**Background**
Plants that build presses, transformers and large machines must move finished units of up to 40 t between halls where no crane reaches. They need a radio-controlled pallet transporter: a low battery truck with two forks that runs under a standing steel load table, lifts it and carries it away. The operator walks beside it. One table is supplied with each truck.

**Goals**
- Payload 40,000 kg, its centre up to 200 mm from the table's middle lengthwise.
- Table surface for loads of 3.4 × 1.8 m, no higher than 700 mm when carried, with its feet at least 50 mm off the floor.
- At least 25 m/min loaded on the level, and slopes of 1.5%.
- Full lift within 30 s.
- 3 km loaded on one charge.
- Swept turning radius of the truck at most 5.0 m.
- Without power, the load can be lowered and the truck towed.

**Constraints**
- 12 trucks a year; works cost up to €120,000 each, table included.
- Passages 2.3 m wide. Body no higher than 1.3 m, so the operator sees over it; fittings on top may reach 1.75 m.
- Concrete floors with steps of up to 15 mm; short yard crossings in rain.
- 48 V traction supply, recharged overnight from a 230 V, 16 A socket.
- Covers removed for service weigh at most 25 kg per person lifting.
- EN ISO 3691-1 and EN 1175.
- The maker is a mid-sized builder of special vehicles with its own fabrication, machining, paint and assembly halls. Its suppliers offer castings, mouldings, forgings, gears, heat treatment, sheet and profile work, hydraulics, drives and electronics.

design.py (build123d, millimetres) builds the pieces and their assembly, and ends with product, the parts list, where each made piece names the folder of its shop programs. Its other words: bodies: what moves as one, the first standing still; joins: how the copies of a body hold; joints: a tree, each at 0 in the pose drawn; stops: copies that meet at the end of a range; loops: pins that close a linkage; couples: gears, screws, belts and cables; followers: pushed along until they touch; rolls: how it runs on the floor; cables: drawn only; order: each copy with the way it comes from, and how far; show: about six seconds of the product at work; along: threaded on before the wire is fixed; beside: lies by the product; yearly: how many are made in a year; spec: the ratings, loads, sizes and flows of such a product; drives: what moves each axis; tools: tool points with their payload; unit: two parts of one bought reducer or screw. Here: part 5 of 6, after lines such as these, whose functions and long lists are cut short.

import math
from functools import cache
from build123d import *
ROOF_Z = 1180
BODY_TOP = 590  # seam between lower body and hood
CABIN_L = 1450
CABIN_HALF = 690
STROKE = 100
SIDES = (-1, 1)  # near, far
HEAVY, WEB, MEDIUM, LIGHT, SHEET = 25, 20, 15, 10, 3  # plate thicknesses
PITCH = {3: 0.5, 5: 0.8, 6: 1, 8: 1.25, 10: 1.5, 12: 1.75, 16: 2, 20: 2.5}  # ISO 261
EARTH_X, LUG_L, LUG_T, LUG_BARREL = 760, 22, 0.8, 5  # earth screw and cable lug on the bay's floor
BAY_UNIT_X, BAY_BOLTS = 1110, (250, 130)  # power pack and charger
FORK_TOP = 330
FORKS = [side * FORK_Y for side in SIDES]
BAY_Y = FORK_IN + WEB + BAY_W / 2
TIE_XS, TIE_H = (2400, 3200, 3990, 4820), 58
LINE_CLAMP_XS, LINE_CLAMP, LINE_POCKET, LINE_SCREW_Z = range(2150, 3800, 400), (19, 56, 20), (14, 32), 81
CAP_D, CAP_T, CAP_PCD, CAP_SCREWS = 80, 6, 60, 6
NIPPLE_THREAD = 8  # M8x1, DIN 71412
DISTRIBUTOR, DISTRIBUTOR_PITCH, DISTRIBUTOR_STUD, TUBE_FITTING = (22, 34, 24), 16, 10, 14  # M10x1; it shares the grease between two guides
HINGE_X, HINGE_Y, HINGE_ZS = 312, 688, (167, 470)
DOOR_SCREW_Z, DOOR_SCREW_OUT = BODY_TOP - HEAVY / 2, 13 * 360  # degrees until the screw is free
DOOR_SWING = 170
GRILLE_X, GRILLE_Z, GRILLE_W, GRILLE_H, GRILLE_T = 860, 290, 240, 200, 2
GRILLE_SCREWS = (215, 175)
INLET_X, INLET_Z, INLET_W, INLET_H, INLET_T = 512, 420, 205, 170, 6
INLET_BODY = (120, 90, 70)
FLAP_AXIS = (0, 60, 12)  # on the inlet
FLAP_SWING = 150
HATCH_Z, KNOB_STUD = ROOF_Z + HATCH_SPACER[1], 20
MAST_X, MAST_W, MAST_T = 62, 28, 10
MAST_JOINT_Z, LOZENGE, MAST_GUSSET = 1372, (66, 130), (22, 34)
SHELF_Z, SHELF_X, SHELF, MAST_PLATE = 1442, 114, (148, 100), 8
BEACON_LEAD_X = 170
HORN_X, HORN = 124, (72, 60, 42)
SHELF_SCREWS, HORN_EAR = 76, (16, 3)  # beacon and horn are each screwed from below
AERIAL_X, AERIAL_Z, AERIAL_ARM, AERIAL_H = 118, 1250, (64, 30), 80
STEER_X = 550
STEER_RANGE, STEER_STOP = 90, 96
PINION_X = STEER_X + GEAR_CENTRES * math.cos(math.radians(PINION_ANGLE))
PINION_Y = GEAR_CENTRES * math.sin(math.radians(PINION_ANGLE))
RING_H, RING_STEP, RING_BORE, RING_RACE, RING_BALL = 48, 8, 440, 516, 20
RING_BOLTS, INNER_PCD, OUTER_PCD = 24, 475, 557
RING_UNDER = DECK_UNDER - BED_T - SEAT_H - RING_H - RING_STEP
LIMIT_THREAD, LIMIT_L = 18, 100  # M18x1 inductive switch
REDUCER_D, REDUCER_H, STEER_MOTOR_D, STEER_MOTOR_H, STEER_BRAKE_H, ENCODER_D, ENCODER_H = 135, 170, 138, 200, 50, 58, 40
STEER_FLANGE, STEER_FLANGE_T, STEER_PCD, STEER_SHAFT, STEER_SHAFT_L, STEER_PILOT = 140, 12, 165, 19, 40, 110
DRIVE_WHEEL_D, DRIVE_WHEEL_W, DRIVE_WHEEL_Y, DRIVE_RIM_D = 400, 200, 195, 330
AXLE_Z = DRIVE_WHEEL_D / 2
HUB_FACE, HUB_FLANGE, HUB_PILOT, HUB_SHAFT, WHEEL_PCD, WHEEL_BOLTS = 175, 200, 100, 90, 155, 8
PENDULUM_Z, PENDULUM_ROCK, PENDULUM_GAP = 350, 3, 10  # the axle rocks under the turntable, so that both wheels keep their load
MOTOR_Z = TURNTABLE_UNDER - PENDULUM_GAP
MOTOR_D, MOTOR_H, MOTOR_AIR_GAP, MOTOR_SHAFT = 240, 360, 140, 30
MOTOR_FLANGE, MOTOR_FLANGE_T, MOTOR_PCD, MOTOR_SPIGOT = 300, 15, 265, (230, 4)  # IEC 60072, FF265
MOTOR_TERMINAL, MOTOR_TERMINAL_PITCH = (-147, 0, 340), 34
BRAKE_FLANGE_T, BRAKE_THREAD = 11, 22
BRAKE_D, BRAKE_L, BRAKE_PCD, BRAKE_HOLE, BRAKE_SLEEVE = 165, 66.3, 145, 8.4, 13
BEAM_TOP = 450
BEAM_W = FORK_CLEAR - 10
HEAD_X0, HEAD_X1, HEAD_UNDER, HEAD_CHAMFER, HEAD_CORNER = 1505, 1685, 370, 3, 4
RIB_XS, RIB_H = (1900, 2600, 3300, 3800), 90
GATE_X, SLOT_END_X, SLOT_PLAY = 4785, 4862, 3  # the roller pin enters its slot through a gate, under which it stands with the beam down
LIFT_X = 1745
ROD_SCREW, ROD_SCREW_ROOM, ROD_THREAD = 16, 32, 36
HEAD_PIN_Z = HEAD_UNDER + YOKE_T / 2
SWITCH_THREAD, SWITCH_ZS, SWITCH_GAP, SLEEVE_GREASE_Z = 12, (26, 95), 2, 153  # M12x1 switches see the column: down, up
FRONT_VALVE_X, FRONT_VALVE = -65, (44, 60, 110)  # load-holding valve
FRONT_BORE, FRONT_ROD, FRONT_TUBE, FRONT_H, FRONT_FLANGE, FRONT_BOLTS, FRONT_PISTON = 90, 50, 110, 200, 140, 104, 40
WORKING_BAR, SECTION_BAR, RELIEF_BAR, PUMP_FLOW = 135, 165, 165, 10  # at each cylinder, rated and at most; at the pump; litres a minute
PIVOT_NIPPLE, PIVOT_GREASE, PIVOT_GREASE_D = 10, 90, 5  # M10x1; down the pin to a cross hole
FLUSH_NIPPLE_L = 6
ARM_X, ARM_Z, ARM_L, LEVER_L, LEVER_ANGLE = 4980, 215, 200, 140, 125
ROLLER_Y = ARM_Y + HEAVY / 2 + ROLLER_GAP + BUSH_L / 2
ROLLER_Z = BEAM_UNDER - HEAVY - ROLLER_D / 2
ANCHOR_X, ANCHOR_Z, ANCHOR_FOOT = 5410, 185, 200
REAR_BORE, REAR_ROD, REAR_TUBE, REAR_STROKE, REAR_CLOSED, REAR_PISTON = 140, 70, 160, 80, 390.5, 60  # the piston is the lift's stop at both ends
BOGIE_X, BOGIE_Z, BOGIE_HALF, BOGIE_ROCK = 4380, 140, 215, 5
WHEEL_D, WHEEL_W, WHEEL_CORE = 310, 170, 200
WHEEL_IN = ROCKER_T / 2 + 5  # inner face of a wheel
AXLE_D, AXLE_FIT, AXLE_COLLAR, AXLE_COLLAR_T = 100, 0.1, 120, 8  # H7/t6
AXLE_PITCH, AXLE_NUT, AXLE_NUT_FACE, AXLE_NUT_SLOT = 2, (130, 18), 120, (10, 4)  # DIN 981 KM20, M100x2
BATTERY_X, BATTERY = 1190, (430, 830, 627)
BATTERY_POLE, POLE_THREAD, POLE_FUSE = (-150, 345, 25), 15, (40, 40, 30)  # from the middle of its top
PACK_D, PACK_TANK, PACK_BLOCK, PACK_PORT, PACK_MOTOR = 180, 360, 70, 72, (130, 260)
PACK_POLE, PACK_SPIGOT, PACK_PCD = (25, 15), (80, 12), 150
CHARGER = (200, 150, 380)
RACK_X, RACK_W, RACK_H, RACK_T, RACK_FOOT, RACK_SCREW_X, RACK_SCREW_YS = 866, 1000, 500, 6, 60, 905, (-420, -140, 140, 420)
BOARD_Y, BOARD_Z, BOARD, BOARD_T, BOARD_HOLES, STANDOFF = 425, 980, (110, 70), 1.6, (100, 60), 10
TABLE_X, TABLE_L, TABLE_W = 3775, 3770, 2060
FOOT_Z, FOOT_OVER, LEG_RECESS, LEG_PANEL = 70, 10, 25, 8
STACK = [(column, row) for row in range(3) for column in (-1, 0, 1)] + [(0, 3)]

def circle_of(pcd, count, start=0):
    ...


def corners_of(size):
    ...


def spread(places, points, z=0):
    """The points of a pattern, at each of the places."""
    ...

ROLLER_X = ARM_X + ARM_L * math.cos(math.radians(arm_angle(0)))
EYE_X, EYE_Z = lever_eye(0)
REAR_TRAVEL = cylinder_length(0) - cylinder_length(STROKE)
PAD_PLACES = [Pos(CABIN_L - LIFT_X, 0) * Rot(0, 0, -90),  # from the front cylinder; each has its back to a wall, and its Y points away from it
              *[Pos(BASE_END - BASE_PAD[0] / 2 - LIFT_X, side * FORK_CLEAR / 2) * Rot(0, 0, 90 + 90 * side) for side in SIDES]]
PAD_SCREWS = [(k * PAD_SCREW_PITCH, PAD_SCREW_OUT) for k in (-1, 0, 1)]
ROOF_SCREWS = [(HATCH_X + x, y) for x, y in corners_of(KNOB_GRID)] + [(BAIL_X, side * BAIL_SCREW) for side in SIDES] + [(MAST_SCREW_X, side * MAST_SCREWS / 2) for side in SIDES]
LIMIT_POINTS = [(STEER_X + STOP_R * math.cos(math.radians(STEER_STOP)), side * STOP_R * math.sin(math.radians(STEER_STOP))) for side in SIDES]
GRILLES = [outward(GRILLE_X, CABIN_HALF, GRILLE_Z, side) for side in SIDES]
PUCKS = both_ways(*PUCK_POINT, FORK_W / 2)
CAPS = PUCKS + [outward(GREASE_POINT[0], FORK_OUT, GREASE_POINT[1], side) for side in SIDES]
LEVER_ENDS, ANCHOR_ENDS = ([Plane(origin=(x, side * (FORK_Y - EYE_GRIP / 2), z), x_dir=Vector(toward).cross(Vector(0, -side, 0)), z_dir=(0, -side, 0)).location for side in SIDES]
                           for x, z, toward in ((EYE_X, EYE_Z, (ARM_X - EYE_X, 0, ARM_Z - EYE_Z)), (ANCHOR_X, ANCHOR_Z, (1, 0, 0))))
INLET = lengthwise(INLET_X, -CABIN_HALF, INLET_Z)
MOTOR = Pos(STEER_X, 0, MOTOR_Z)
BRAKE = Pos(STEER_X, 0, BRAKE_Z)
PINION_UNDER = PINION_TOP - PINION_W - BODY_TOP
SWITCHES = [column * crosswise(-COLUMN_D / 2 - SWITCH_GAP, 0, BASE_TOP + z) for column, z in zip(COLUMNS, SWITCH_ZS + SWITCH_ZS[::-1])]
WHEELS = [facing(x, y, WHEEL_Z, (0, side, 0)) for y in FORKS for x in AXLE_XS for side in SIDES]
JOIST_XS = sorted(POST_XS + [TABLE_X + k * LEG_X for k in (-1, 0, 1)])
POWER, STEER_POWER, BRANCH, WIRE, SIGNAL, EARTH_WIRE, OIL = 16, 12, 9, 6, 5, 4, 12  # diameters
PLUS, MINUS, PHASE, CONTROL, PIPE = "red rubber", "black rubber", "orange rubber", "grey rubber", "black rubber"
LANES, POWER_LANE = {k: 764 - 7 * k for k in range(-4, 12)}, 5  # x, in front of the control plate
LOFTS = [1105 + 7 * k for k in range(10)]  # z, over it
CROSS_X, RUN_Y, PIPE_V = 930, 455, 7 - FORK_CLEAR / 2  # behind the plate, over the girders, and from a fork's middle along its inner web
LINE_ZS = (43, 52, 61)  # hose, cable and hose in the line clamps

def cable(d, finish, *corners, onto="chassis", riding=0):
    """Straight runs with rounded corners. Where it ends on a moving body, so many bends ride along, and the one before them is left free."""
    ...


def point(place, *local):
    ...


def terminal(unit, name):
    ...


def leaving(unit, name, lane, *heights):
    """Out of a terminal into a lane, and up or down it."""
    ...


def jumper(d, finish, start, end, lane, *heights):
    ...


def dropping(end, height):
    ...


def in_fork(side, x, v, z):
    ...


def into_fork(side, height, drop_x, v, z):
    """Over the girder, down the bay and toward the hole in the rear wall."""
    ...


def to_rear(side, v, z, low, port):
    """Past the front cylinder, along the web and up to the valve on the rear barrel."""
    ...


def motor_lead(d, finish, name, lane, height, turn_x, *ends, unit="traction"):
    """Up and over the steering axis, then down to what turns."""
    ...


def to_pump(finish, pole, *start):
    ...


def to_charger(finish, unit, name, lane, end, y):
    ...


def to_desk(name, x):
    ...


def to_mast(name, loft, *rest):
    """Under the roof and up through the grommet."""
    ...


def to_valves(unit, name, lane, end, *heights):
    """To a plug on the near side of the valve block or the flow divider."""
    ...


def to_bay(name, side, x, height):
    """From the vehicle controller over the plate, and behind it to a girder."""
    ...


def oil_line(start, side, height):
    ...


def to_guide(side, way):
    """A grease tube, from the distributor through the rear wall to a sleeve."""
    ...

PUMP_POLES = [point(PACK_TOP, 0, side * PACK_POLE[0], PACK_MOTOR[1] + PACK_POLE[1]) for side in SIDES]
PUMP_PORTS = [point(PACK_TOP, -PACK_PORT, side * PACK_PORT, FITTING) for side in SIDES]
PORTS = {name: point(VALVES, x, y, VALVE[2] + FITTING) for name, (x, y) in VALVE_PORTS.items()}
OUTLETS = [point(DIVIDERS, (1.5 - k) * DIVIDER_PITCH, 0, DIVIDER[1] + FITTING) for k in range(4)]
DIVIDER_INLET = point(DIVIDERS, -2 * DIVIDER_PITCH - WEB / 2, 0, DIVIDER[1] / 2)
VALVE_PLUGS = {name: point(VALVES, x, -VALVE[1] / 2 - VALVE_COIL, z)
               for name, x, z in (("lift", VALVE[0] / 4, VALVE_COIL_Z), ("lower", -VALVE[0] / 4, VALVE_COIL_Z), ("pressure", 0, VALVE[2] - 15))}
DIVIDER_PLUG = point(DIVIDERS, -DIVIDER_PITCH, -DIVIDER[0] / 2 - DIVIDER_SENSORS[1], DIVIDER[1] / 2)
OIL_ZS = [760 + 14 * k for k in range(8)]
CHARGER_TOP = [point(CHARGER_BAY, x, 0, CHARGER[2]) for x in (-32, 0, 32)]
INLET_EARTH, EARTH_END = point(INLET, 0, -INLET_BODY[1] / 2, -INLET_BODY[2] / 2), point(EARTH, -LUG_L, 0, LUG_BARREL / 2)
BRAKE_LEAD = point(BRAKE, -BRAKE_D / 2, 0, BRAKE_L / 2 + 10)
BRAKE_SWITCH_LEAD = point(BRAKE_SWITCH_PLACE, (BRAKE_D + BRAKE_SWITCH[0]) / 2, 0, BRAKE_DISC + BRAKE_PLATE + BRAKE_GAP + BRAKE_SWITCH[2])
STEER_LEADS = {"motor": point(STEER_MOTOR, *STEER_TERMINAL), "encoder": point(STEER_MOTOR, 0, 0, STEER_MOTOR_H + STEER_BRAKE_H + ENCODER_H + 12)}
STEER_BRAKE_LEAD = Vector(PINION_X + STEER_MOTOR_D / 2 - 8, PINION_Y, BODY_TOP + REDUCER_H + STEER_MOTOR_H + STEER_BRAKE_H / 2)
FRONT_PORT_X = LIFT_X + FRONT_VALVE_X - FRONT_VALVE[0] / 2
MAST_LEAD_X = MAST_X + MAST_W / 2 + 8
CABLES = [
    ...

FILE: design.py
    jumper(BRANCH, PLUS, ("steering", "link plus"), ("pump contactor", "in"), 2),
    to_pump(PLUS, PUMP_POLES[0], *leaving("pump contactor", "out", 2, LOFTS[0])),
    to_pump(MINUS, PUMP_POLES[1], *leaving("steering", "link minus", 5), (LANES[5], 480, terminal("steering", "link minus").Z), (LANES[5], 480, LOFTS[2])),
    to_charger(PLUS, "fuse box", "charger", 0, CHARGER_TOP[0], -530), to_charger(MINUS, "traction", "return", 1, CHARGER_TOP[1], -600),
    cable(EARTH_WIRE, "#9bbf2a plastic", INLET_EARTH, (INLET_X, INLET_EARTH.Y, GRILLE_Z), (INLET_X + 120, -BAY_Y, EARTH_END.Z), EARTH_END),
    cable(BRANCH, MINUS, point(INLET, INLET_BODY[0] / 2, 0, -INLET_BODY[2] / 2), (GRILLE_X - 200, INLET_BODY[2] / 2 - CABIN_HALF, INLET_Z), (GRILLE_X, -BAY_Y, GRILLE_Z),
          (BAY_UNIT_X - CHARGER[0] / 2, -BAY_Y, GRILLE_Z)),
    *[motor_lead(POWER, PHASE, name, POWER_LANE, LOFTS[0], STEER_X + 20 + 12 * k, point(MOTOR, MOTOR_TERMINAL[0], MOTOR_TERMINAL_PITCH * k, MOTOR_TERMINAL[2])) for k, name in zip((-1, 0, 1), "uvw")],
    motor_lead(SIGNAL, CONTROL, "brake", 8, 1060, STEER_X, BRAKE_LEAD - (22, 0, 0), BRAKE_LEAD),
    motor_lead(SIGNAL, CONTROL, "brake", 7, 1078, STEER_X, BRAKE_SWITCH_LEAD, unit="safety"),
    cable(SIGNAL, CONTROL, *leaving("traction", "encoder", 10, 1030), *dropping(point(BRAKE, 0, 0, BRAKE_L + ENCODER_H + 12), 1030), onto="pendulum"),
    *[cable(d, finish, *leaving("steering", name, lane, height), (LANES[lane], STEER_LEADS[name].Y, height), *dropping(STEER_LEADS[name], height))
      for name, d, finish, lane, height in (("motor", STEER_POWER, PHASE, 9, 1030), ("encoder", SIGNAL, CONTROL, 4, LOFTS[0]))],
    cable(SIGNAL, CONTROL, *leaving("steering", "brake", 7, STEER_BRAKE_LEAD.Z), (LANES[7], PINION_Y, STEER_BRAKE_LEAD.Z), STEER_BRAKE_LEAD),
    *[cable(SIGNAL, CONTROL, *leaving("steering", name, 0, BODY_TOP + 55), (LANES[0], y, BODY_TOP + 55), *dropping(Vector(x, y, RING_UNDER + 2 * SWITCH_GAP + LIMIT_L + 10), BODY_TOP + 55))
      for name, (x, y) in zip(("near limit", "far limit"), LIMIT_POINTS)],

    jumper(WIRE, PLUS, ("fuse box", "tap"), ("hood socket", "feed"), -1),
    jumper(WIRE, PLUS, ("hood socket", "keyed"), ("converter", "plus"), 0),
    jumper(WIRE, MINUS, ("steering", "return"), ("converter", "minus"), 0),
    jumper(SIGNAL, PLUS, ("converter", "link plus"), ("steering", "key"), 0),
    jumper(SIGNAL, PLUS, ("steering", "link key"), ("traction", "key"), 3),
    jumper(SIGNAL, CONTROL, ("converter", "vehicle"), ("vehicle", "supply"), 1),
    jumper(SIGNAL, CONTROL, ("converter", "safety"), ("safety", "supply"), 2),
    jumper(SIGNAL, CONTROL, ("converter", "radio"), ("radio", "supply"), 1),
    jumper(SIGNAL, CONTROL, ("hood socket", "stop"), ("safety", "stop"), 3),
    jumper(SIGNAL, CONTROL, ("hood socket", "reset"), ("safety", "reset"), 4),
    jumper(SIGNAL, CONTROL, ("radio", "stop"), ("safety", "radio"), 0),
    jumper(SIGNAL, CONTROL, ("safety", "main coil"), ("main contactor", "coil"), 11),
    jumper(SIGNAL, CONTROL, ("safety", "second coil"), ("second contactor", "coil"), 9),
    jumper(SIGNAL, CONTROL, ("safety", "mirror"), ("main contactor", "link mirror"), 2, 890),
    jumper(SIGNAL, CONTROL, ("main contactor", "mirror"), ("second contactor", "link mirror"), 0),
    jumper(SIGNAL, CONTROL, ("safety", "enable"), ("traction", "enable"), 0),
    jumper(SIGNAL, CONTROL, ("traction", "link enable"), ("steering", "enable"), 0),
    jumper(SIGNAL, CONTROL, ("safety", "board"), ("board", "supply"), 2),
    jumper(SIGNAL, CONTROL, ("safety", "state"), ("vehicle", "safety"), 3, 1060),
    jumper(SIGNAL, CONTROL, ("vehicle", "outputs"), ("board", "control"), 2, 1060),
    jumper(SIGNAL, CONTROL, ("vehicle", "radio"), ("radio", "bus"), -1, 900),

    jumper(SIGNAL, CONTROL, ("vehicle", "bus"), ("traction", "bus"), 1),
    jumper(SIGNAL, CONTROL, ("traction", "link bus"), ("steering", "bus"), 0),
    jumper(SIGNAL, CONTROL, ("board", "pump"), ("pump contactor", "coil"), 0),
    jumper(SIGNAL, CONTROL, ("vehicle", "display"), ("hood socket", "display"), 1, 1060),
    jumper(SIGNAL, MINUS, ("radio", "aerial"), ("hood socket", "aerial"), -1),
    jumper(SIGNAL, CONTROL, ("board", "horn"), ("hood socket", "horn"), 0),
    jumper(SIGNAL, CONTROL, ("board", "beacon"), ("hood socket", "beacon"), 2),
    to_valves("board", "lift", 11, VALVE_PLUGS["lift"], 880),
    to_valves("board", "lower", 8, VALVE_PLUGS["lower"], 905),
    to_valves("vehicle", "pressure", -3, VALVE_PLUGS["pressure"], 890),
    to_valves("vehicle", "load centre", -2, DIVIDER_PLUG, 880),
    to_desk("stop", 170), to_desk("reset", 185), to_desk("key", 200), to_desk("display", 215),
    to_mast("aerial", 7, (AERIAL_X, MAST_T / 2, AERIAL_Z - 24), (AERIAL_X, MAST_T / 2, AERIAL_Z - MAST_PLATE - 6)),
    to_mast("horn", 5, (MAST_LEAD_X, -18, ROOF_Z + 40), (MAST_LEAD_X, -18, MAST_JOINT_Z - 40), (HORN_X, -18, MAST_JOINT_Z), (HORN_X, -18, SHELF_Z - HORN[2])),
    to_mast("beacon", 6, (MAST_LEAD_X + 30, -25, ROOF_Z + 50), (MAST_LEAD_X, -25, ROOF_Z + 80), (MAST_LEAD_X, -25, MAST_JOINT_Z + 15), (BEACON_LEAD_X, -25, MAST_JOINT_Z + 15), (BEACON_LEAD_X, 0, SHELF_Z - 25),
            (BEACON_LEAD_X, 0, SHELF_Z + MAST_PLATE)),
    cable(SIGNAL, CONTROL, *to_bay("charger", -1, 910, 740), (CHARGER_TOP[2].X, -RUN_Y, 740), *dropping(CHARGER_TOP[2], 740)),

    cable(OIL, PIPE, *reversed(dropping(PUMP_PORTS[0], OIL_ZS[7])), *dropping(PORTS["pump"], OIL_ZS[7])),
    cable(OIL, PIPE, *reversed(dropping(PUMP_PORTS[1], OIL_ZS[6])), *dropping(PORTS["tank"], OIL_ZS[6])),
    cable(OIL, PIPE, *reversed(dropping(PORTS["lift"], OIL_ZS[0])), *dropping(DIVIDER_INLET - (40, 0, 0), OIL_ZS[0]), DIVIDER_INLET),
]
for k, (side, hand) in enumerate(zip(SIDES, ("near", "far"))):
    barrel, (down, up) = f"{hand} barrel", SWITCHES[2 * k:2 * k + 2][::-side]
    down, up = (point(switch, 0, 0, 35) for switch in (down, up))
    CABLES += [
        cable(OIL, PIPE, *oil_line(OUTLETS[k], side, OIL_ZS[k]), *into_fork(side, OIL_ZS[k], 1290, -55, 100), in_fork(side, 1520, -55, 100), in_fork(side, 1600, -15, 100), in_fork(side, FRONT_PORT_X, -15, 100)),
        cable(OIL, PIPE, *oil_line(OUTLETS[2 + k], side, OIL_ZS[2 + k]), *into_fork(side, OIL_ZS[2 + k], 1340, -80, 100), *to_rear(side, -80, 100, LINE_ZS[0], -30), onto=barrel),
        cable(OIL, PIPE, *oil_line(PORTS[f"{hand} rods"], side, OIL_ZS[5 - k]), *into_fork(side, OIL_ZS[5 - k], 1315, -55, 128), in_fork(side, 1520, -55, 128), in_fork(side, 1600, 0, 170), in_fork(side, FRONT_PORT_X, 0, 170)),
        cable(OIL, PIPE, in_fork(side, LIFT_X + FRONT_VALVE_X, -FRONT_VALVE[1] / 2, 170), in_fork(side, LIFT_X + FRONT_VALVE_X, -75, 170), *to_rear(side, -75, 170, LINE_ZS[2], 30), onto=barrel),
        cable(SIGNAL, CONTROL, *to_bay(f"{hand} stroke", side, 900, 700), *into_fork(side, 700, 1365, -80, 125), *to_rear(side, -80, 125, LINE_ZS[1], 0), onto=barrel),
        cable(SIGNAL, CONTROL, *to_bay(f"{hand} up", side, 900, 712), *into_fork(side, 712, 1380, -85, 142), in_fork(side, CABIN_L + 25, -85, 142), (CABIN_L + 25, up.Y, up.Z), up),
        cable(SIGNAL, CONTROL, *to_bay(f"{hand} down", side, 900, 724), *into_fork(side, 724, 1395, -68, 142), in_fork(side, CABIN_L + 25, -68, 142), in_fork(side, CABIN_L + 25, 40, 142),
              (CABIN_L + 25, down.Y, down.Z), down),
        *[to_guide(side, way) for way in SIDES]]


# ---- Pieces

S355, S235, ALLOY = "structural steel S355", "mild steel S235", "alloy steel 42CrMo4"
RED, GREY, BLUE, BLACK, SILVER = "#9a1530 paint", "#5c5f62 paint", "#0a6cc4 paint", "black paint", "zinc steel"


def made(material, finish, *names, **more):
    return {name: {"folder": name.lower().replace(" ", "_"), "material": material, "finish": finish, **more} for name in names}


def standard(what, *names):
    return {name: {"bought": what} for name in names}


def bought(what, finish, material, grams, *threads, **more):
    return {"bought": what, "finish": finish, "material": material, "grams": grams, **({"threads": list(threads)} if threads else {}), **more}


def thread(d, start, end, male=False, pitch=None, at=(0, 0)):
    return {"male": male, "d": d, "pitch": pitch or PITCH[d], "from": [*at, start], "to": [*at, end]}


def threads(d, start, end, points):
    return [thread(d, start, end, at=point) for point in points]


SLEWING_RING = "ball slewing ring 440 x 624 x 56, 102 outside teeth of module 6, sealed"
AXLE_GEAR = "pendulum axle gearbox 150:1, planetary and bevel stages with differential, 6000 N m, 11000 in an emergency stop, 14 t, pivot bores 80 H7"
TRACTION_MOTOR = "AC traction motor 48 V 10 kW, 3580 rpm, flange FF265, with temperature sensor"
STEERING_GEAR = "planetary reducer 150:1, three stages, 1000 N m"
STEERING_MOTOR = "AC steering motor 48 V 1.5 kW, 2700 rpm, with holding brake and multi-turn encoder"
SPRING_BRAKE = "spring-applied brake 60 N m, 24 V, bore 30, 165 x 77.3, with steel flange, spring-return hand release and release switch"
DRIVE_WHEEL = "drive wheel 400 x 200, polyurethane cast on a steel rim"
FRONT_CYLINDER = "hydraulic cylinder 90/50 x 100, 250 bar, flange foot with spigot, with load-holding valve"
REAR_CYLINDER = "hydraulic cylinder 140/70 x 80, 250 bar, two bushed eyes, with load-holding valve and stroke sensor"
TRACTION_BATTERY = "sealed lead-gel traction battery 48 V 420 Ah in its tray"
TAPER_BEARING = "taper roller bearing 30216, 80 x 140 x 28.25"
DOOR_HINGE = "weld-on lift-off hinge, barrel 20 x 120, pin 12"
MAINS_INLET = "charging inlet 230 V 16 A, IEC 60309, with flap"
BEACON = "amber flashing beacon 24 V 10 W, two M6 inserts"
BATTERY_PLUG = "battery connector DIN 43589, 80 V 320 A, keyed, with handle"
HOOD_PLUG = "industrial connector, 24 poles 16 A and a coaxial contact, keyed, with latch"
RADIO_TRANSMITTER = "radio transmitter with two joysticks and stop button"
BARREL_THREAD = thread(22, 0, -14, male=True, pitch=1.5)
BUSH_50 = bought("plain bush ISO 3547 50 x 55 x 40, steel-backed bronze", "bronze", "steel", 124)
CONTACTOR = bought("contactor 48 V 400 A, coil 24 V, with mirror contact", "black plastic", "PA6-GF30", 1400)
NIPPLE_10 = bought("cone grease nipple DIN 71412, M10x1", SILVER, "steel", 6.8, thread(PIVOT_NIPPLE, 0, -5.5, male=True, pitch=1))
FLUSH_NIPPLE = bought("flush funnel grease nipple, slotted, M10x1", "brass", "brass", 3.4, thread(PIVOT_NIPPLE, 0, -FLUSH_NIPPLE_L, male=True, pitch=1))

PIECES = {
    **made(S355, RED, "Inner web", "Outer web", "Rear wall", "Bulkhead", "Front beam", "Drive plate", "Near side wall", "Far side wall", "Battery floor", "Battery stop", "Bay floor",
           "Ring seat", "Shoulder", "Shoulder top", "Base pad", "Lift base", "Fork floor", "Fork tie", "Bogie stop", "Fork end", "Tip cheek", "Anchor lug", "Steering stop", "Hood tab",
           "Grille frame", "Grease cap", "Keeper", "Pin keeper"),
    **made(S235, RED, "Line guard", "Near door", "Far door", "Nose panel"),
    **made("aluminium 5052-H32", RED, "Near hood side", "Far hood side", "Roof", "Hatch", "Panel stop"),  # two people lift the hood by its four grips
    **made("aluminium 6061-T6", RED, "Roof pad"),
    **made(S235, BLACK, "Grille", "Strap", "Bezel", "Control box"),
    **made(S235, SILVER, "Bail", "Mast base", "Mast post", "Mast head", "Mast shelf", "Aerial arm", "Battery clamp", "Control plate"),
    **made("structural steel S690", GREY, "Beam web", "Beam flange"),  # S355 would yield at the flange ends
    **made(S355, GREY, "Beam top", "Beam rib", "Beam keel", "Beam spine", "Lift head", "Head plate", "Guide sleeve", "Turntable", "Pendulum cheek",
           "Pivot tube", "Lift arm", "Lift lever", "Rocker"),
    **made(S355, "blackened steel", "Wheel hub", "Hub cap", "Axle washer", "Pinion plate"),
    **made(ALLOY, "steel", "Pinion", "Head pin", "Pivot pin", "Pendulum pin", "Roller pin", "Roller", "Wheel axle"),
    **made(ALLOY, "steel", "Lever pin", "Anchor pin", folder="cylinder_pin"),
    **made(ALLOY, "chrome", "Guide column"),
    **made("wear steel 450 HB", "steel", "Roller track"),
    **made("phosphor bronze", "bronze", "Guide puck", "Pivot bush"),
    **made("PC", "#6b625c plastic", "Pane"),
    **made("rubber EPDM", "black rubber", "Clamp pad"),
    **made("acetal (POM)", "black plastic", "Line clamp"),
    **made("FR4", "green", "Output board"),
    **made(S355, BLUE, "Table side", "Table end", "Table joist", "Table plate", "Table post", "Leg panel", "Table foot"),
    "Sill": bought("sawn pine 100 x 60 x 3700", "pine", "pine", 11000, prop=True),
    "Batten": bought("sawn pine 100 x 70 x 1300", "pine", "pine", 4500, prop=True),
    "Concrete block": bought("concrete ballast block 1500 x 2040 x 610", "#c9c6bf paint", "concrete", 3900000, prop=True),

    # All screws and nuts of the drive, steering, lifts, pivots and wheels are set with medium thread locker.
    **standard("ISO4762 M3x6", "Board screw"), **standard("ISO4762 M6x10", "Earth screw"), **standard("ISO4762 M6x12", "Unit screw"), **standard("ISO4762 M8x20", "Bay screw", "Plate screw"),
    **standard("ISO4762 M8x25", "Valve screw", "Divider screw", "Pump screw", "Pin keeper screw"), **standard("ISO4762 M8x100", "Brake screw"), **standard("ISO4762 M10x35", "Sleeve screw"),
    **standard("ISO4762 M10x25", "Steering screw"), **standard("ISO4762 M12x35", "Motor screw"), **standard("ISO4762 M12x40", "Reducer screw"), **standard("ISO4762 M12x45", "Barrel screw"),
    **standard("ISO4762 M16x60", "Turntable bolt"), **standard("ISO4762 M16x70", "Ring bolt"), **standard("ISO4762 M16x90", "Rod screw"), **standard("ISO2338 16x35", "Seat dowel"),
    **standard("ISO7380 M6x10", "Horn screw"), **standard("ISO7380 M6x12", "Pane screw", "Grille screw"), **standard("ISO7380 M6x16", "Inlet screw", "Isolator screw", "Beacon screw"),
    **standard("ISO7380 M6x35", "Line screw"), **standard("ISO7380 M8x16", "Panel screw"), **standard("ISO7380 M8x20", "Strap screw", "Bail screw", "Mast screw"),
    **standard("ISO10642 M5x16", "Cap screw"), **standard("ISO10642 M6x25", "Bezel screw"), **standard("ISO10642 M12x35", "Track screw"),
    **standard("ISO10642 M12x40", "Base screw"), **standard("ISO10642 M12x45", "Column screw"), **standard("ISO4026 M8x8", "Hub plug"),
    **standard("ISO4017 M10x20", "Mast bolt"), **standard("ISO4017 M10x25", "Keeper bolt", "Clamp bolt"), **standard("ISO4017 M12x30", "Pinion bolt"),
    **standard("ISO4017 M16x45", "Axle bolt", "Wheel bolt"), **standard("ISO7040 M6", "Bezel nut"),
    "Door screw": bought("flange bolt DIN 6921 M10 x 25", "blackened steel", "steel", 28, thread(10, 0, -25, male=True)),
    "Hood screw": bought("shoulder screw 10 x 10, M8, ISO 7379, 12.9", "blackened steel", "steel", 20.4, thread(8, -2.8, -13, male=True)),
    "Pane washer": bought("large washer DIN 440, 6.6 x 22 x 2", SILVER, "steel", 5.4),
    "Hatch spacer": bought("thick washer DIN 7349, 8.4 x 21 x 4", SILVER, "steel", 9.1),
    "Axle shim": bought("shim ring DIN 988, 63 x 80 x 1", "steel", "steel", 15),
    "Axle nut": bought("slotted nut DIN 981 KM20, M100x2, 130 x 18", "steel", "steel", 700, thread(AXLE_D, 0, AXLE_NUT[1], pitch=AXLE_PITCH)),
    "Ring bed": bought("epoxy chocking resin, poured, 130 MPa", "#e8641b plastic", "resin", 280),
    "Earth lug": bought("crimp ring terminal DIN 46237, M6, 2.5 mm2", "nickel", "copper", 2),
    "Panel nut": bought("weld nut DIN 929 M8", "steel", S235, 6, thread(8, -0.9, 6.5)),
    "Cap nipple": bought("cone grease nipple DIN 71412, M8x1", SILVER, "steel", 4.4, thread(NIPPLE_THREAD, 0, -5.5, male=True, pitch=1)),
    "Pivot nipple": NIPPLE_10, "Eye nipple": NIPPLE_10, "Head nipple": FLUSH_NIPPLE, "Roller nipple": FLUSH_NIPPLE,
    "Grease distributor": bought("grease distributor, inlet stud M10x1, two metered outlets for tube 6", SILVER, "steel", 150, thread(DISTRIBUTOR_STUD, 0, -8, male=True, pitch=1)),
    "Tube fitting": bought("straight grease fitting M8x1 for tube 6", "nickel", "brass", 14, thread(NIPPLE_THREAD, 0, -7, male=True, pitch=1)),
    "Roller circlip": bought("shaft circlip DIN 471 50 x 2, groove 47 x 2.15", "blackened steel", "spring steel", 9.8, flexible=True),
    "Guide bush": BUSH_50, "Roller bush": BUSH_50,
    "Head bush": bought("plain bush ISO 3547 35 x 39 x 15, steel-backed bronze", "bronze", "steel", 26),
    "Motor key": bought("parallel key DIN 6885 A 8 x 7 x 25", "steel", "steel C45", 10),
    "Steering key": bought("parallel key DIN 6885 A 6 x 6 x 28", "steel", "steel C45", 8),
    "Pinion key": bought("parallel key DIN 6885 A 14 x 9 x 63", "steel", "steel C45", 59),
    "Standoff": bought("hexagon standoff M3 x 10, male and female", "brass", "brass", 2, thread(3, 0, -RACK_T, male=True), thread(3, STANDOFF, 3)),
    "Bearing cup": bought(TAPER_BEARING, "steel", "bearing steel 100Cr6", 528),
    "Bearing cone": bought(TAPER_BEARING, "steel", "bearing steel 100Cr6", 1072),
    "Wheel seal": bought("radial shaft seal DIN 3760 A 95 x 140 x 12", "black rubber", "rubber NBR", 110),
    "Load tyre": bought("press-on tyre 310 x 170, bore 200, Vulkollan 95 Shore A on a steel band, 6300 kg at 2 km/h", "#b5651d plastic", "polyurethane", 16500),
    "Hinge pin half": bought(DOOR_HINGE, RED, S235, 178),
    "Hinge socket half": bought(DOOR_HINGE, RED, S235, 102),

    "Inner ring": bought(SLEWING_RING, "steel", ALLOY, 21000, *threads(16, RING_STEP + RING_H, RING_STEP, circle_of(INNER_PCD, RING_BOLTS))),
    "Toothed ring": bought(SLEWING_RING, "steel", ALLOY, 27000, *threads(16, 0, RING_H, circle_of(OUTER_PCD, RING_BOLTS))),
    "Gear case": bought(AXLE_GEAR, "#33414d paint", "ductile iron", 140000, *threads(12, MOTOR_Z - AXLE_Z, MOTOR_Z - AXLE_Z - HEAVY, circle_of(MOTOR_PCD, 4, 45))),
    "Gear input": bought(AXLE_GEAR, "steel", "case-hardening steel 16MnCr5", 9000),
    "Gear hub": bought(AXLE_GEAR, "steel", ALLOY, 22000, *threads(16, HUB_FACE, HUB_FACE - HEAVY, circle_of(WHEEL_PCD, WHEEL_BOLTS))),
    "Drive rim": bought(DRIVE_WHEEL, "#33414d paint", S355, 32000),
    "Drive tyre": bought(DRIVE_WHEEL, "#b5651d plastic", "polyurethane", 9800),
    "Motor case": bought(TRACTION_MOTOR, "aluminium", "aluminium A356", 13000, *threads(8, MOTOR_H, MOTOR_H - BRAKE_THREAD, circle_of(BRAKE_PCD, 3, 90))),
    "Motor stator": bought(TRACTION_MOTOR, "copper", "electrical steel M400-50A", 36000),
    "Motor rotor": bought(TRACTION_MOTOR, "steel", "electrical steel M400-50A", 24000),
    "Motor bearing": bought(TRACTION_MOTOR, "steel", "bearing steel 100Cr6", 200),
    "Brake flange": bought(SPRING_BRAKE, "steel", "steel", 1600),
    "Brake lever": bought(SPRING_BRAKE, SILVER, "steel", 300),
    "Brake switch": bought(SPRING_BRAKE, "black plastic", "PA6-GF30", 20),
    "Brake body": bought(SPRING_BRAKE, "blackened steel", "steel", 3736),
    "Brake plate": bought(SPRING_BRAKE, "steel", "steel", 1486),
    "Brake disc": bought(SPRING_BRAKE, "dark grey plastic", "aluminium", 578),
    "Traction encoder": bought("hollow-shaft encoder 58, bore 12, 24 V, on its torque plate", "aluminium", "aluminium", 450),
    "Steering reducer": bought(STEERING_GEAR, "#33414d paint", "ductile iron", 11000, *threads(10, REDUCER_H, REDUCER_H - STEER_FLANGE_T, circle_of(STEER_PCD, 4, 45))),
    "Steering shaft": bought(STEERING_GEAR, "steel", ALLOY, 7500, thread(12, PINION_UNDER + 0.5, PINION_UNDER + 28.5)),
    "Steering sun": bought(STEERING_GEAR, "steel", "case-hardening steel 16MnCr5", 1800),
    "Steering motor": bought(STEERING_MOTOR, "aluminium", "aluminium", 10000),
    "Steering rotor": bought(STEERING_MOTOR, "steel", "electrical steel M400-50A", 4800),
    "Steering brake": bought(STEERING_MOTOR, "blackened steel", "steel", 3000),
    "Steering encoder": bought(STEERING_MOTOR, "aluminium", "aluminium", 300),
    "Limit switch": bought("inductive proximity switch M18x1, 24 V, 8 mm", "nickel", "brass", 110, thread(LIMIT_THREAD, 0, LIMIT_L, male=True, pitch=1)),
    "Limit nut": bought("lock nut M18x1", "nickel", "brass", 8, thread(LIMIT_THREAD, 0, 4, pitch=1)),
    "Switch nut": bought("lock nut M12x1", "nickel", "brass", 4, thread(SWITCH_THREAD, 0, 4, pitch=1)),
    "Lift switch": bought("inductive proximity switch M12x1, 24 V, 4 mm", "nickel", "brass", 20, thread(SWITCH_THREAD, 0, 25, male=True, pitch=1)),

    "Front barrel": bought(FRONT_CYLINDER, BLACK, S355, 12000),
    "Front rod": bought(FRONT_CYLINDER, "chrome", ALLOY, 4300, thread(ROD_SCREW, 0, -ROD_THREAD)),
    "Rear barrel": bought(REAR_CYLINDER, BLACK, S355, 22000),
    "Rear rod": bought(REAR_CYLINDER, "chrome", ALLOY, 14700),
    "Oil tank": bought(f"hydraulic gear pump {PUMP_FLOW} L/min with tank 8 L, filter and relief valve at {RELIEF_BAR} bar", "#33414d paint", "steel", 22000,
                       *threads(8, PACK_TANK + PACK_BLOCK, PACK_TANK + PACK_BLOCK - 20, circle_of(PACK_PCD, 4))),
    "Pump motor": bought("DC pump motor 48 V 3 kW", BLACK, "steel", 17000),
    "Valve block": bought("hydraulic valve block, 4/3 solenoid valve 24 V 1.2 A with hand override, hand pump, lowering relief at 50 bar, pressure sensor, ports G3/8", "aluminium", "aluminium", 6500),
    "Flow divider": bought(f"hydraulic gear flow divider, four sections 1 : 1 : 2 : 2, each with a phasing valve at {SECTION_BAR} bar and a pressure sensor, ports G3/8",
                           "#33414d paint", "cast iron", 12000),

    "Battery tray": bought(TRACTION_BATTERY, "dark grey paint", "steel", 95000),
    "Battery cells": bought(TRACTION_BATTERY, "#d8d4c8 plastic", "lead and PP", 600000, thread(10, BATTERY[2] + BATTERY_POLE[2], BATTERY[2] + BATTERY_POLE[2] - POLE_THREAD - 3, at=BATTERY_POLE[:2])),
    "Charger": bought("on-board charger 230 V to 48 V 50 A, fused, with drive-off interlock", "aluminium", "aluminium", 12000),
    "Isolator": bought("emergency battery isolator 48 V 400 A, with mushroom knob", "#c0281e plastic", "PA6-GF30", 900),
    "Battery socket": bought(BATTERY_PLUG, "black plastic", "PA6-GF30", 650),
    "Battery plug": bought(BATTERY_PLUG, "black plastic", "PA6-GF30", 450),
    "Hood socket": bought(HOOD_PLUG, "light grey plastic", "PC", 500),
    "Hood plug": bought(HOOD_PLUG, "light grey plastic", "PC", 300),
    "Main fuse": bought("battery terminal fuse 355 A, 58 V, M10, with cover", "#c0281e plastic", "PA6-GF30", 120, thread(10, 0, -POLE_THREAD, male=True)),
    "Fuse box": bought("fuse box with a 400 A bar, a 63 A way and a 10 A tap, 80 V", "black plastic", "PA6-GF30", 300),
    "Branch fuse": bought("fuse holder with a 125 A link, 80 V", "black plastic", "PA6-GF30", 200),
    "Main contactor": CONTACTOR, "Second contactor": CONTACTOR,
    "Pump contactor": bought("contactor 48 V 125 A, coil 24 V", "black plastic", "PA6-GF30", 700),
    "Traction controller": bought("AC motor controller 48 V 550 A, with key input and precharge, enable input, brake output and CAN", "black plastic", "aluminium", 5000),
    "Steering controller": bought("AC steering controller 48 V 70 A, with key input and precharge, enable input, brake output and CAN", "black plastic", "aluminium", 1500),
    "Converter": bought("DC converter 48 V to 24 V 12 A", "aluminium", "aluminium", 800),
    "Vehicle controller": bought("vehicle controller 24 V with CAN and overload cut-out", "dark grey plastic", "aluminium", 900),
    "Safety relay": bought("two-channel safety relay 24 V, four safety contacts 6 A, signal contact, feedback loop and monitored reset", "yellow plastic", "PC", 450),
    "Radio receiver": bought("radio receiver 24 V with CAN and two stop contacts", "#e8641b plastic", "PC", 800),
    "Stop button": bought("emergency stop button 22 mm, two break contacts", "#c0281e plastic", "PA6", 70, BARREL_THREAD),
    "Key switch": bought("key switch 22 mm, 48 V 10 A", "black plastic", "PA6", 70, BARREL_THREAD),
    "Reset button": bought("push button 22 mm, 24 V", "#1f5fb0 plastic", "PA6", 40, BARREL_THREAD),
    "Display": bought("display 4.3 inch, 24 V, CAN, for a 22 mm hole", "black plastic", "PC", 250, BARREL_THREAD),
    "Button nut": bought("panel nut M22x1.5", "black plastic", "PA6", 3, thread(22, 0, 6, pitch=1.5)),
    "Inlet": bought(MAINS_INLET, "#f2d21a plastic", "PA6", 650),
    "Inlet flap": bought(MAINS_INLET, "#f2d21a plastic", "PA6", 170),
    "Beacon base": bought(BEACON, "dark grey plastic", "ABS", 200, *threads(6, 0, 12, [(0, side * SHELF_SCREWS / 2) for side in SIDES])),
    "Beacon dome": bought(BEACON, "#ff7a10 plastic", "PC", 90),
    "Horn": bought("warning horn 24 V 0.5 A, two ears for M6", "dark grey plastic", "ABS", 150),
    "Aerial": bought("whip aerial 434 MHz, M8 stud", "light grey plastic", "ABS", 30, thread(8, 0, -MAST_PLATE - 6, male=True)),
    "Grommet": bought("rubber grommet for three leads of 5, hole 24, panel 3", "black rubber", "rubber EPDM", 4),
    "Line grommet": bought("rubber grommet 82 x 90, wall 20", "black rubber", "rubber EPDM", 33),
    "Grease grommet": bought("rubber grommet 32 x 40, wall 20", "black rubber", "rubber EPDM", 14),
    "Hatch gasket": bought("self-adhesive EPDM foam tape 10 x 6, 2.2 m", "black rubber", "foam", 20),
    "Knob": bought("fluted knob 63 with stud M8 x 20", "#e0202a plastic", "PA6", 55, thread(8, 0, -KNOB_STUD, male=True)),
    "Vent": bought("clip-in louvre vent 142 x 142", "#c4cad2 plastic", "ABS", 110),
    "Grip": bought("clip-in recessed grip 126 x 56", "black plastic", "ABS", 40),
    "Transmitter": bought(RADIO_TRANSMITTER, "#e8441b plastic", "PA6-GF30", 1500),
    "Transmitter desk": bought(RADIO_TRANSMITTER, "black plastic", "PA6-GF30", 400),
}


# ---- Bodies, joins and joints

def named(name, count=1, batch=0):
    """So many copies of a piece: the first batch of them, or a later one."""
    return [f"{name}-{batch * count + k + 1}" for k in range(count)]


def one(name, index=0):
    return f"{name}-{index + 1}"


def each(*names, batch=0):
    """One copy of each piece."""
    return [one(name, batch) for name in names]


def joined(how, first, *others):
    return [[first, other, how] for other in others]


def hinge(name, on, at, axis, **more):
    return {"name": name, "type": "hinge", "on": on, "moves": name, "at": list(at), "axis": list(axis), **more}


def slide(name, on, moves, at, axis, least, **more):
    return {"name": name, "type": "slide", "on": on, "moves": moves, "at": list(at), "axis": list(axis), "range": [least, 0], **more}


ALONG, ACROSS, UPWARD = (1, 0, 0), (0, 1, 0), (0, 0, 1)
TABLE_PIECES = (named("Table side", 2) + named("Table end", 2) + named("Table joist", len(JOIST_XS)) + named("Table plate") + named("Table post", 8)
                + named("Leg panel", 4) + named("Table foot", 4))
BODIES = {
    "chassis": ["Inner web-1"],
    "steering": each("Toothed ring", "Turntable") + named("Turntable bolt", RING_BOLTS) + named("Pendulum cheek", 2) + named("Pendulum pin", 2)
    + named("Keeper", 2, 2) + named("Keeper bolt", 4, 2) + named("Pivot nipple", 2, 2),
    "pendulum": each("Gear case", "Motor case", "Motor stator", "Brake flange", "Brake body", "Brake lever", "Brake switch", "Brake plate", "Traction encoder") + named("Pivot bush", 2, 4)
    + named("Motor bearing", 2) + named("Motor screw", 4) + named("Brake screw", 3),
    "traction": each("Gear hub", "Drive rim", "Drive tyre") + named("Wheel bolt", WHEEL_BOLTS),
    "second drive wheel": each("Gear hub", "Drive rim", "Drive tyre", batch=1) + named("Wheel bolt", WHEEL_BOLTS, 1),
    "traction rotor": each("Gear input", "Motor rotor", "Brake disc") + named("Motor key", 2),
    "pinion": each("Steering shaft", "Pinion key", "Pinion", "Pinion plate", "Pinion bolt"),
    "steering rotor": each("Steering rotor", "Steering key", "Steering sun"),
    "door screw": ["Door screw-1"],
    "inlet flap": ["Inlet flap-1"],
    "table": TABLE_PIECES + named("Sill", 2) + named("Concrete block", len(STACK)) + named("Batten", 2 * len(STACK)),
}
JOINTS = [
    hinge("steering", "chassis", (STEER_X, 0, RING_UNDER), UPWARD, range=[-STEER_RANGE, STEER_RANGE]),
    hinge("pendulum", "steering", (STEER_X, 0, PENDULUM_Z), ALONG, range=[-PENDULUM_ROCK, PENDULUM_ROCK], holds_by="load"),  # it lies as the floor does
    hinge("traction", "pendulum", (STEER_X, -DRIVE_WHEEL_Y, AXLE_Z), ACROSS),
    hinge("second drive wheel", "pendulum", (STEER_X, DRIVE_WHEEL_Y, AXLE_Z), ACROSS),  # the differential drives it too, and the motor follows the wheels' mean
    hinge("traction rotor", "pendulum", (STEER_X, 0, MOTOR_Z), UPWARD),
    hinge("pinion", "chassis", (PINION_X, PINION_Y, BODY_TOP), UPWARD),
    hinge("steering rotor", "chassis", (PINION_X, PINION_Y, BODY_TOP + REDUCER_H), UPWARD),
    {**hinge("door screw", "chassis", (0, 0, DOOR_SCREW_Z), (-1, 0, 0), range=[0, DOOR_SCREW_OUT]), "type": "screw", "pitch": PITCH[10], "comes_out": True},
    hinge("inlet flap", "chassis", (INLET * Pos(FLAP_AXIS)).position, (-1, 0, 0), range=[0, FLAP_SWING], holds_by="hand"),
    slide("table", "chassis", "table", (TABLE_X, 0, BEAM_TOP), UPWARD, -FOOT_Z, lifts_off=True),  # the table has no guide: it lies free on the beams or stands on its feet
]
JOINS = [
    *joined("weld", "Drive plate-1", "Bulkhead-1", "Front beam-1", *named("Steering stop", 2), *named("Hood tab", 2)),
    *[join for dowel in named("Seat dowel", 2) for join in joined("press", dowel, "Drive plate-1", "Ring seat-1")],
    *joined("glue", "Ring bed-1", "Drive plate-1", "Ring seat-1"),
    *joined("weld", "Turntable-1", *named("Pendulum cheek", 2)),
    *joined("press", "Gear case-1", *named("Pivot bush", 2, 4)),
    *joined("weld", "Rear wall-1", "Battery floor-1", *named("Hood tab", 2, 1)),
    *joined("weld", "Battery floor-1", "Bulkhead-1", *named("Battery stop", 2)),
    *joined("weld", "Near hood side-1", "Far hood side-1", "Roof-1", "Panel stop-1"),
    *joined("weld", "Far hood side-1", "Roof-1", "Panel stop-1"),
    *joined("weld", "Roof-1", *named("Roof pad", len(ROOF_SCREWS))),
    *joined("weld", "Nose panel-1", *named("Panel nut", 2)),
    *joined("weld", "Mast post-1", "Mast base-1", "Aerial arm-1"),
    *joined("weld", "Mast head-1", "Mast shelf-1"),
    *joined("snap", "Roof-1", "Grommet-1"),
    *joined("snap", "Rear wall-1", *named("Line grommet", 2), *named("Grease grommet", 2)),
    *joined("glue", "Hatch-1", "Hatch gasket-1"),
    *[[*each("Battery clamp", "Clamp pad", batch=k), "glue"] for k in range(2)],
    ["Battery tray-1", "Battery floor-1", "rests"],
    *joined("weld", "Table plate-1", *named("Table side", 2), *named("Table end", 2), *named("Table joist", len(JOIST_XS))),
    *[join for k, (column, row) in enumerate(STACK) for join in
      joined("rests", one("Concrete block", k), *(named("Batten", 2, STACK.index((column, row - 1))) if row else named("Sill", 2)))],
    *[[batten, one("Concrete block", k), "rests"] for k in range(len(STACK)) for batten in named("Batten", 2, k)],
    *[[sill, "Table plate-1", "rests"] for sill in named("Sill", 2)],
]
STOPS = [{"joint": "pendulum", "at": end * PENDULUM_ROCK, "between": each("Gear case", "Turntable")} for end in SIDES]
LOOPS, LIFT_DRIVES, LOAD_WHEELS = [], [], []
for k, (side, hand, y) in enumerate(zip(SIDES, ("near", "far"), FORKS)):
    door, wall, hood = (f"{hand.title()} {name}-1" for name in ("door", "side wall", "hood side"))
    bogie_tube, arm_tube = named("Pivot tube", 2, k)
    front_pad, *side_pads = named("Base pad", len(PAD_PLACES), k)
    cross_plates = each("Fork floor", "Shoulder top", batch=k) + named("Fork tie", len(TIE_XS), k) + ["Rear wall-1"]
    BODIES |= {
        f"{hand} door": [door, one("Pane", k)] + named("Pane washer", 4, k) + named("Pane screw", 4, k) + named("Hinge socket half", 2, k),
        f"{hand} head": each("Front rod", "Lift head", "Rod screw", "Head plate", "Head pin", batch=k) + named("Guide column", 2, k) + named("Column screw", 2, k)
        + named("Head nipple", 2, k),
        f"{hand} beam": each("Beam top", "Beam spine", batch=k) + named("Beam web", 2, k) + named("Head bush", 2, k) + named("Beam rib", len(RIB_XS), k) + named("Beam keel", 2, k)
        + named("Beam flange", 2, k) + named("Roller track", 2, k) + named("Track screw", 4, k),
        f"{hand} arm": [arm_tube] + named("Pivot bush", 2, 2 * k + 1) + named("Lift arm", 2, k) + named("Lift lever", 2, k)
        + each("Roller pin", "Lever pin", "Pin keeper", "Eye nipple", batch=k) + named("Pin keeper screw", 2, k) + named("Roller circlip", 2, k) + named("Roller nipple", 2, k),
        f"{hand} barrel": [one("Rear barrel", k)],
        f"{hand} rod": [one("Rear rod", k)],
        f"{hand} bogie": [bogie_tube, one("Rocker", k)] + named("Pivot bush", 2, 2 * k) + named("Wheel axle", 2, k) + named("Axle nut", 2, k)
        + named("Bearing cone", 8, k) + named("Axle shim", 4, k) + named("Axle washer", 4, k) + named("Axle bolt", 4, k)}
    JOINTS += [
        hinge(f"{hand} door", "chassis", (HINGE_X, side * HINGE_Y, HINGE_ZS[0]), (0, 0, -side), range=[0, DOOR_SWING], after={"door screw": DOOR_SCREW_OUT}, lifts_off=True),
        slide(f"{hand} front lift", "chassis", f"{hand} head", (LIFT_X, y, HEAD_UNDER), UPWARD, -STROKE),
        hinge(f"{hand} beam", f"{hand} head", (LIFT_X, y, HEAD_PIN_Z), ACROSS),
        hinge(f"{hand} arm", "chassis", (ARM_X, y, ARM_Z), ACROSS),
        hinge(f"{hand} barrel", "chassis", (ANCHOR_X, y, ANCHOR_Z), ACROSS),
        slide(f"{hand} rear lift", f"{hand} barrel", f"{hand} rod", (EYE_X, y, EYE_Z), Vector(EYE_X - ANCHOR_X, 0, EYE_Z - ANCHOR_Z).normalized(), -REAR_TRAVEL),
        hinge(f"{hand} bogie", "chassis", (BOGIE_X, y, BOGIE_Z), ACROSS, range=[-BOGIE_ROCK, BOGIE_ROCK], holds_by="load")]  # it lies as the floor does
    LOOPS += [
        {"between": [f"{hand} rod", f"{hand} arm"], "at": [EYE_X, y, EYE_Z], "axis": list(ACROSS)},
        # the rollers carry the beam on its tracks; the slot only keeps it from lifting off them
        {"between": [f"{hand} beam", f"{hand} arm"], "type": "slot", "at": [ROLLER_X, y, ROLLER_Z], "axis": list(ACROSS), "along": list(ALONG)}]
    STOPS += [{"joint": f"{hand} bogie", "at": end * BOGIE_ROCK, "between": each("Rocker", "Bogie stop", batch=k)} for end in SIDES]
    STOPS += [{"joint": f"{hand} front lift", "at": -STROKE, "between": each("Front rod", "Front barrel", batch=k)},
              {"joint": f"{hand} rear lift", "at": -REAR_TRAVEL, "between": each("Rear rod", "Rear barrel", batch=k)}]
    LIFT_DRIVES += [
        {"joint": f"{hand} {end.lower()} lift", "by": each(f"{end} barrel", f"{end} rod", batch=k), "rated": round(WORKING_BAR / 10 * math.pi * bore ** 2 / 4, -3),
         "peak": round(SECTION_BAR / 10 * math.pi * bore ** 2 / 4, -3), "speed": round(PUMP_FLOW * 1e6 / 60 * share / (math.pi * bore ** 2 / 4), 1),
         "brake": True}  # a load-holding valve
        for end, bore, share in (("Front", FRONT_BORE, 1 / 6), ("Rear", REAR_BORE, 2 / 6))]
    JOINS += [
        *joined("weld", one("Inner web", k), *cross_plates, side_pads[1 - k], *each("Bay floor", "Fork end", batch=k), *each("Bulkhead", "Front beam", "Drive plate", "Battery floor")),
        *joined("weld", one("Outer web", k), *cross_plates, side_pads[k], *each("Shoulder", "Tip cheek", batch=k)),
        *joined("weld", "Rear wall-1", front_pad),
        *joined("weld", one("Fork floor", k), *side_pads, *each("Line guard", "Bogie stop", batch=k), *named("Fork tie", len(TIE_XS), k)),
        *joined("weld", one("Bogie stop", k), named("Fork tie", len(TIE_XS), k)[2]),
        *joined("weld", wall, "Drive plate-1", "Rear wall-1", *each("Bay floor", "Shoulder", "Shoulder top", "Grille frame", batch=k), *named("Hinge pin half", 2, k)),
        *joined("weld", one("Fork end", k), one("Tip cheek", k), *named("Anchor lug", 2, k)),
        *joined("weld", door, *named("Hinge socket half", 2, k)),
        *joined("snap", hood, one("Vent", k), *named("Grip", 2, k)),
        *joined("press", one("Outer web", k), one("Guide puck", 3 * k)),
        *joined("press", one("Inner web", k), one("Guide puck", k + 1)),
        *joined("weld", one("Beam top", k), *named("Beam web", 2, k), *named("Beam rib", len(RIB_XS), k), *named("Beam keel", 2, k), one("Beam spine", k)),
        *joined("weld", one("Beam spine", k), named("Beam rib", len(RIB_XS), k)[-1]),
        *joined("weld", arm_tube, *named("Lift arm", 2, k), *named("Lift lever", 2, k)),
        *joined("weld", bogie_tube, one("Rocker", k)),
        *joined("press", bogie_tube, *named("Pivot bush", 2, 2 * k)),
        *joined("press", arm_tube, *named("Pivot bush", 2, 2 * k + 1)),
        *joined("press", one("Rocker", k), *named("Wheel axle", 2, k)),
        *joined("snap", one("Roller pin", k), *named("Roller circlip", 2, k)),
        *joined("weld", one("Table side", k), *named("Table end", 2), *named("Table joist", len(JOIST_XS)), *named("Table post", 4, k), *named("Leg panel", 2, k))]
    for n, way in zip((2 * k, 2 * k + 1), SIDES):
        BODIES[f"roller {n + 1}"] = each("Roller", "Roller bush", batch=n)
        JOINTS.append(hinge(f"roller {n + 1}", f"{hand} arm", (ROLLER_X, y + way * ROLLER_Y, ROLLER_Z), ACROSS))
        JOINS += [
            *joined("weld", one("Beam web", n), one("Beam flange", n), *named("Beam rib", len(RIB_XS), k)),
            *joined("press", one("Beam web", n), one("Head bush", n)),
            *joined("press", one("Guide sleeve", n), *named("Guide bush", 2, n)),
            *joined("press", one("Roller", n), one("Roller bush", n)),
            *joined("press", one("Wheel axle", n), *named("Bearing cone", 4, n)),
            *joined("weld", one("Table foot", n), *named("Table post", 2, n), one("Leg panel", n))]
    for n in range(4 * k, 4 * k + 4):
        name = f"load wheel {n + 1}"
        pressed = each("Wheel hub", "Load tyre", "Wheel seal", "Hub cap", batch=n) + named("Bearing cup", 2, n)
        BODIES[name] = pressed + [one("Hub plug", n)]
        JOINTS.append(hinge(name, f"{hand} bogie", (WHEELS[n] * Pos(0, 0, WHEEL_IN + WHEEL_W / 2)).position, ACROSS))
        JOINS += joined("press", *pressed)
        LOAD_WHEELS.append([name, one("Load tyre", n)])


# ---- Order of assembly

def put(copies, way=UPWARD, travel=600):
    return {"put": [copies] if isinstance(copies, str) else copies, "from": [round(v, 4) for v in way], "travel": travel}

def in_turn(places, name, travel):
    """Each copy along the Z of its own place; those that come the same way go in one step."""
    ways = {}
    for index, place in enumerate(places):
        ways.setdefault(tuple(round(v, 4) for v in Plane(place).z_dir), []).append(one(name, index))
    return [put(copies, way, travel) for way, copies in ways.items()]


def group(name, *steps):
    return {"group": name, "steps": list(steps)}


FROM_NOSE, FROM_NEAR, FROM_BELOW = (-1, 0, 0), (0, -1, 0), (0, 0, -1)
HANDS = [(k, hand, (0, side, 0)) for k, (hand, side) in enumerate(zip(("Near", "Far"), SIDES))]


def wheel_steps(n):
    """A wheel is built aside with its inner bearing and pushed onto its axle before the outer one."""
    out, inward = (0, SIDES[n % 2], 0), (0, -SIDES[n % 2], 0)
    return [
        group(f"wheel {n + 1}", put(one("Wheel hub", n)), put(one("Load tyre", n), out, 200), put(each("Bearing cup", "Bearing cone", batch=2 * n), inward, 100),
              put(one("Wheel seal", n), inward, 50)),
        put(f"@wheel {n + 1}", out, 200), put(each("Bearing cup", "Bearing cone", batch=2 * n + 1), out, 100),
        *[put(one(name, n), out, 100) for name in ("Axle shim", "Axle washer", "Axle bolt", "Hub cap", "Hub plug")]]


def fork_steps(k, hand):
    inward = (0, -SIDES[k], 0)
    sides = [(2 * k + n, (0, side, 0)) for n, side in enumerate(SIDES)]
    bogie, arm = 2 * k, 2 * k + 1
    return [
        {"put": named("Line clamp", len(LINE_CLAMP_XS), k), "path": [[0, 30 * SIDES[k], 0], [0, 0, FORK_TOP]]}, put(named("Line screw", len(LINE_CLAMP_XS), k), inward, 60),
        group(f"{hand} bogie", put(one("Rocker", k)), put(one("Pivot tube", bogie), ACROSS, 300),
              *[put(one("Pivot bush", 2 * bogie + n % 2), way, 100) for n, way in sides],
              put(named("Wheel axle", 2, k), FROM_NEAR, 250), put(named("Axle nut", 2, k), ACROSS, 150),
              *[step for n in range(4 * k, 4 * k + 4) for step in wheel_steps(n)]),
        {"put": [f"@{hand} bogie"], "path": [[0, 0, 15], [20, 0, 0], [0, 0, 500]]},
        group(f"{hand} arm", put(one("Pivot tube", arm)), *[put(one(name, n), way, 250) for name in ("Lift lever", "Lift arm") for n, way in sides],
              *[put(one("Pivot bush", 2 * arm + n % 2), way, 100) for n, way in sides], put(one("Roller pin", k), FROM_NEAR, 400),
              *[step for n, way in sides for step in (group(f"roller {n + 1}", put(one("Roller", n)), put(one("Roller bush", n), way, 60)), put(f"@roller {n + 1}", way, 100),
                                                     put(each("Roller circlip", "Roller nipple", batch=n), way, 50))],
              put(each("Rear barrel", "Rear rod", batch=k), FROM_BELOW, 300), put(one("Lever pin", k), inward, 300), put(one("Pin keeper", k), Plane(LEVER_ENDS[k]).x_dir, 100),
              put(named("Pin keeper screw", 2, k) + [one("Eye nipple", k)], inward, 40)),
        put(f"@{hand} arm"),
        put(one("Anchor pin", k), inward, 400), put(one("Pin keeper", 2 + k), UPWARD, 300), put(named("Pin keeper screw", 2, 2 + k) + [one("Eye nipple", 2 + k)], inward, 300),
        put(named("Pivot pin", 2, k), inward), put(named("Keeper", 2, k), UPWARD, 300), put(named("Keeper bolt", 4, k) + named("Pivot nipple", 2, k), inward, 60),
        {"put": [one("Lift base", k)], "path": [[0, 0, HEAVY], [40, 0, 0], [0, 0, 400]]}, put(named("Base screw", len(PAD_PLACES) * len(PAD_SCREWS), k), FROM_BELOW, 60),
        put(each("Front barrel", "Front rod", batch=k)), put(named("Barrel screw", 4, k)),
        *[step for n, _ in sides for step in (
            group(f"sleeve {n + 1}", put(one("Guide sleeve", n)), put(one("Guide bush", 2 * n), UPWARD, 150), put(one("Guide bush", 2 * n + 1), UPWARD, 60),
                  put(each("Lift switch", "Tube fitting", batch=n), FROM_NOSE, 60), put(one("Switch nut", n), FROM_NOSE, 60)),
            put(f"@sleeve {n + 1}"))],
        put(named("Sleeve screw", 8, k)),
        group(f"{hand} head", put(one("Lift head", k)), put(named("Guide column", 2, k), FROM_BELOW, 100), put(one("Head plate", k), UPWARD, 50), put(named("Column screw", 2, k), UPWARD, 80)),
        put(f"@{hand} head", UPWARD, 300),
        group(f"{hand} beam", put(one("Beam top", k)), put(named("Beam rib", len(RIB_XS), k) + named("Beam keel", 2, k), FROM_BELOW, 150), put(one("Beam spine", k), FROM_BELOW, 150),
              *[put(one("Beam web", n), way, 50) for n, way in sides], put(named("Beam flange", 2, k), FROM_BELOW, 50),
              *[put(one("Head bush", n), way, 50) for n, way in sides], put(named("Roller track", 2, k), FROM_BELOW, 250), put(named("Track screw", 4, k), UPWARD, 60)),
        {"put": [f"@{hand} beam"], "path": [[round(ROLLER_X - GATE_X, 2), 0, 0], [0, 0, 400]]},
        put(one("Head pin", k), inward, BEAM_W + 10), put(one("Rod screw", k), UPWARD, 120), *[put(one("Head nipple", n), way, 100) for n, way in sides]]


WELDING_STEPS = [
    put("Battery floor-1"), put(named("Battery stop", 2) + ["Bulkhead-1"]), *[put(one("Inner web", k), way, 100) for k, _, way in HANDS], put("Front beam-1"), put("Rear wall-1"), put("Drive plate-1"),
    put(named("Steering stop", 2), FROM_BELOW, 100), put(named("Hood tab", 4), UPWARD, 50),
    *[step for k, hand, way in HANDS for step in (
        put([one("Bay floor", k)] + named("Base pad", len(PAD_PLACES), k), way), put(one("Fork floor", k), way), put(each("Line guard", "Bogie stop", batch=k)),
        put(named("Fork tie", len(TIE_XS), k)),
        group(f"{hand} fork end", put(one("Fork end", k)), put(named("Anchor lug", 2, k), FROM_NOSE, 50)), put(f"@{hand} fork end", way),
        put(f"{hand} side wall-1", way, 300), put(one("Shoulder top", k), way), put(one("Outer web", k), way, 100), put(each("Shoulder", "Tip cheek", batch=k), UPWARD, 1200),
        put(one("Grille frame", k), way, 50), put(named("Hinge pin half", 2, k) + named("Hinge socket half", 2, k), way, 50), put(f"{hand} door-1", FROM_NOSE, 400))]]
FITTING_STEPS = [
    *in_turn(GRILLES, "Grille", 50), *in_turn(spread(GRILLES, corners_of(GRILLE_SCREWS)), "Grille screw", 50),
    *[{"put": named(name, count), "path": [[30, 0, 0], [0, 0, -BODY_TOP]]} for name, count in (("Pane", 2), ("Pane washer", 8), ("Pane screw", 8))],
    put(named("Line grommet", 2) + named("Grease grommet", 2), ALONG, 40), *[{"put": [copy], "path": [[0, 0, 20], [-EARTH_X / 2, 0, 0], [0, 0, -100]]} for copy in each("Earth lug", "Earth screw")],
    *[{"put": [one("Grease distributor", k)], "path": [[0, -20 * side, 0], [0, 0, -FORK_TOP]]} for k, side in enumerate(SIDES)],
    *in_turn(PUCKS, "Guide puck", 60), *in_turn(CAPS, "Grease cap", 50), *in_turn(spread(CAPS, circle_of(CAP_PCD, CAP_SCREWS)), "Cap screw", 50), *in_turn(CAPS, "Cap nipple", 50),
    put(each("Inlet", "Inlet flap"), FROM_NEAR, 120), put(named("Inlet screw", 2), FROM_NEAR, 50)]
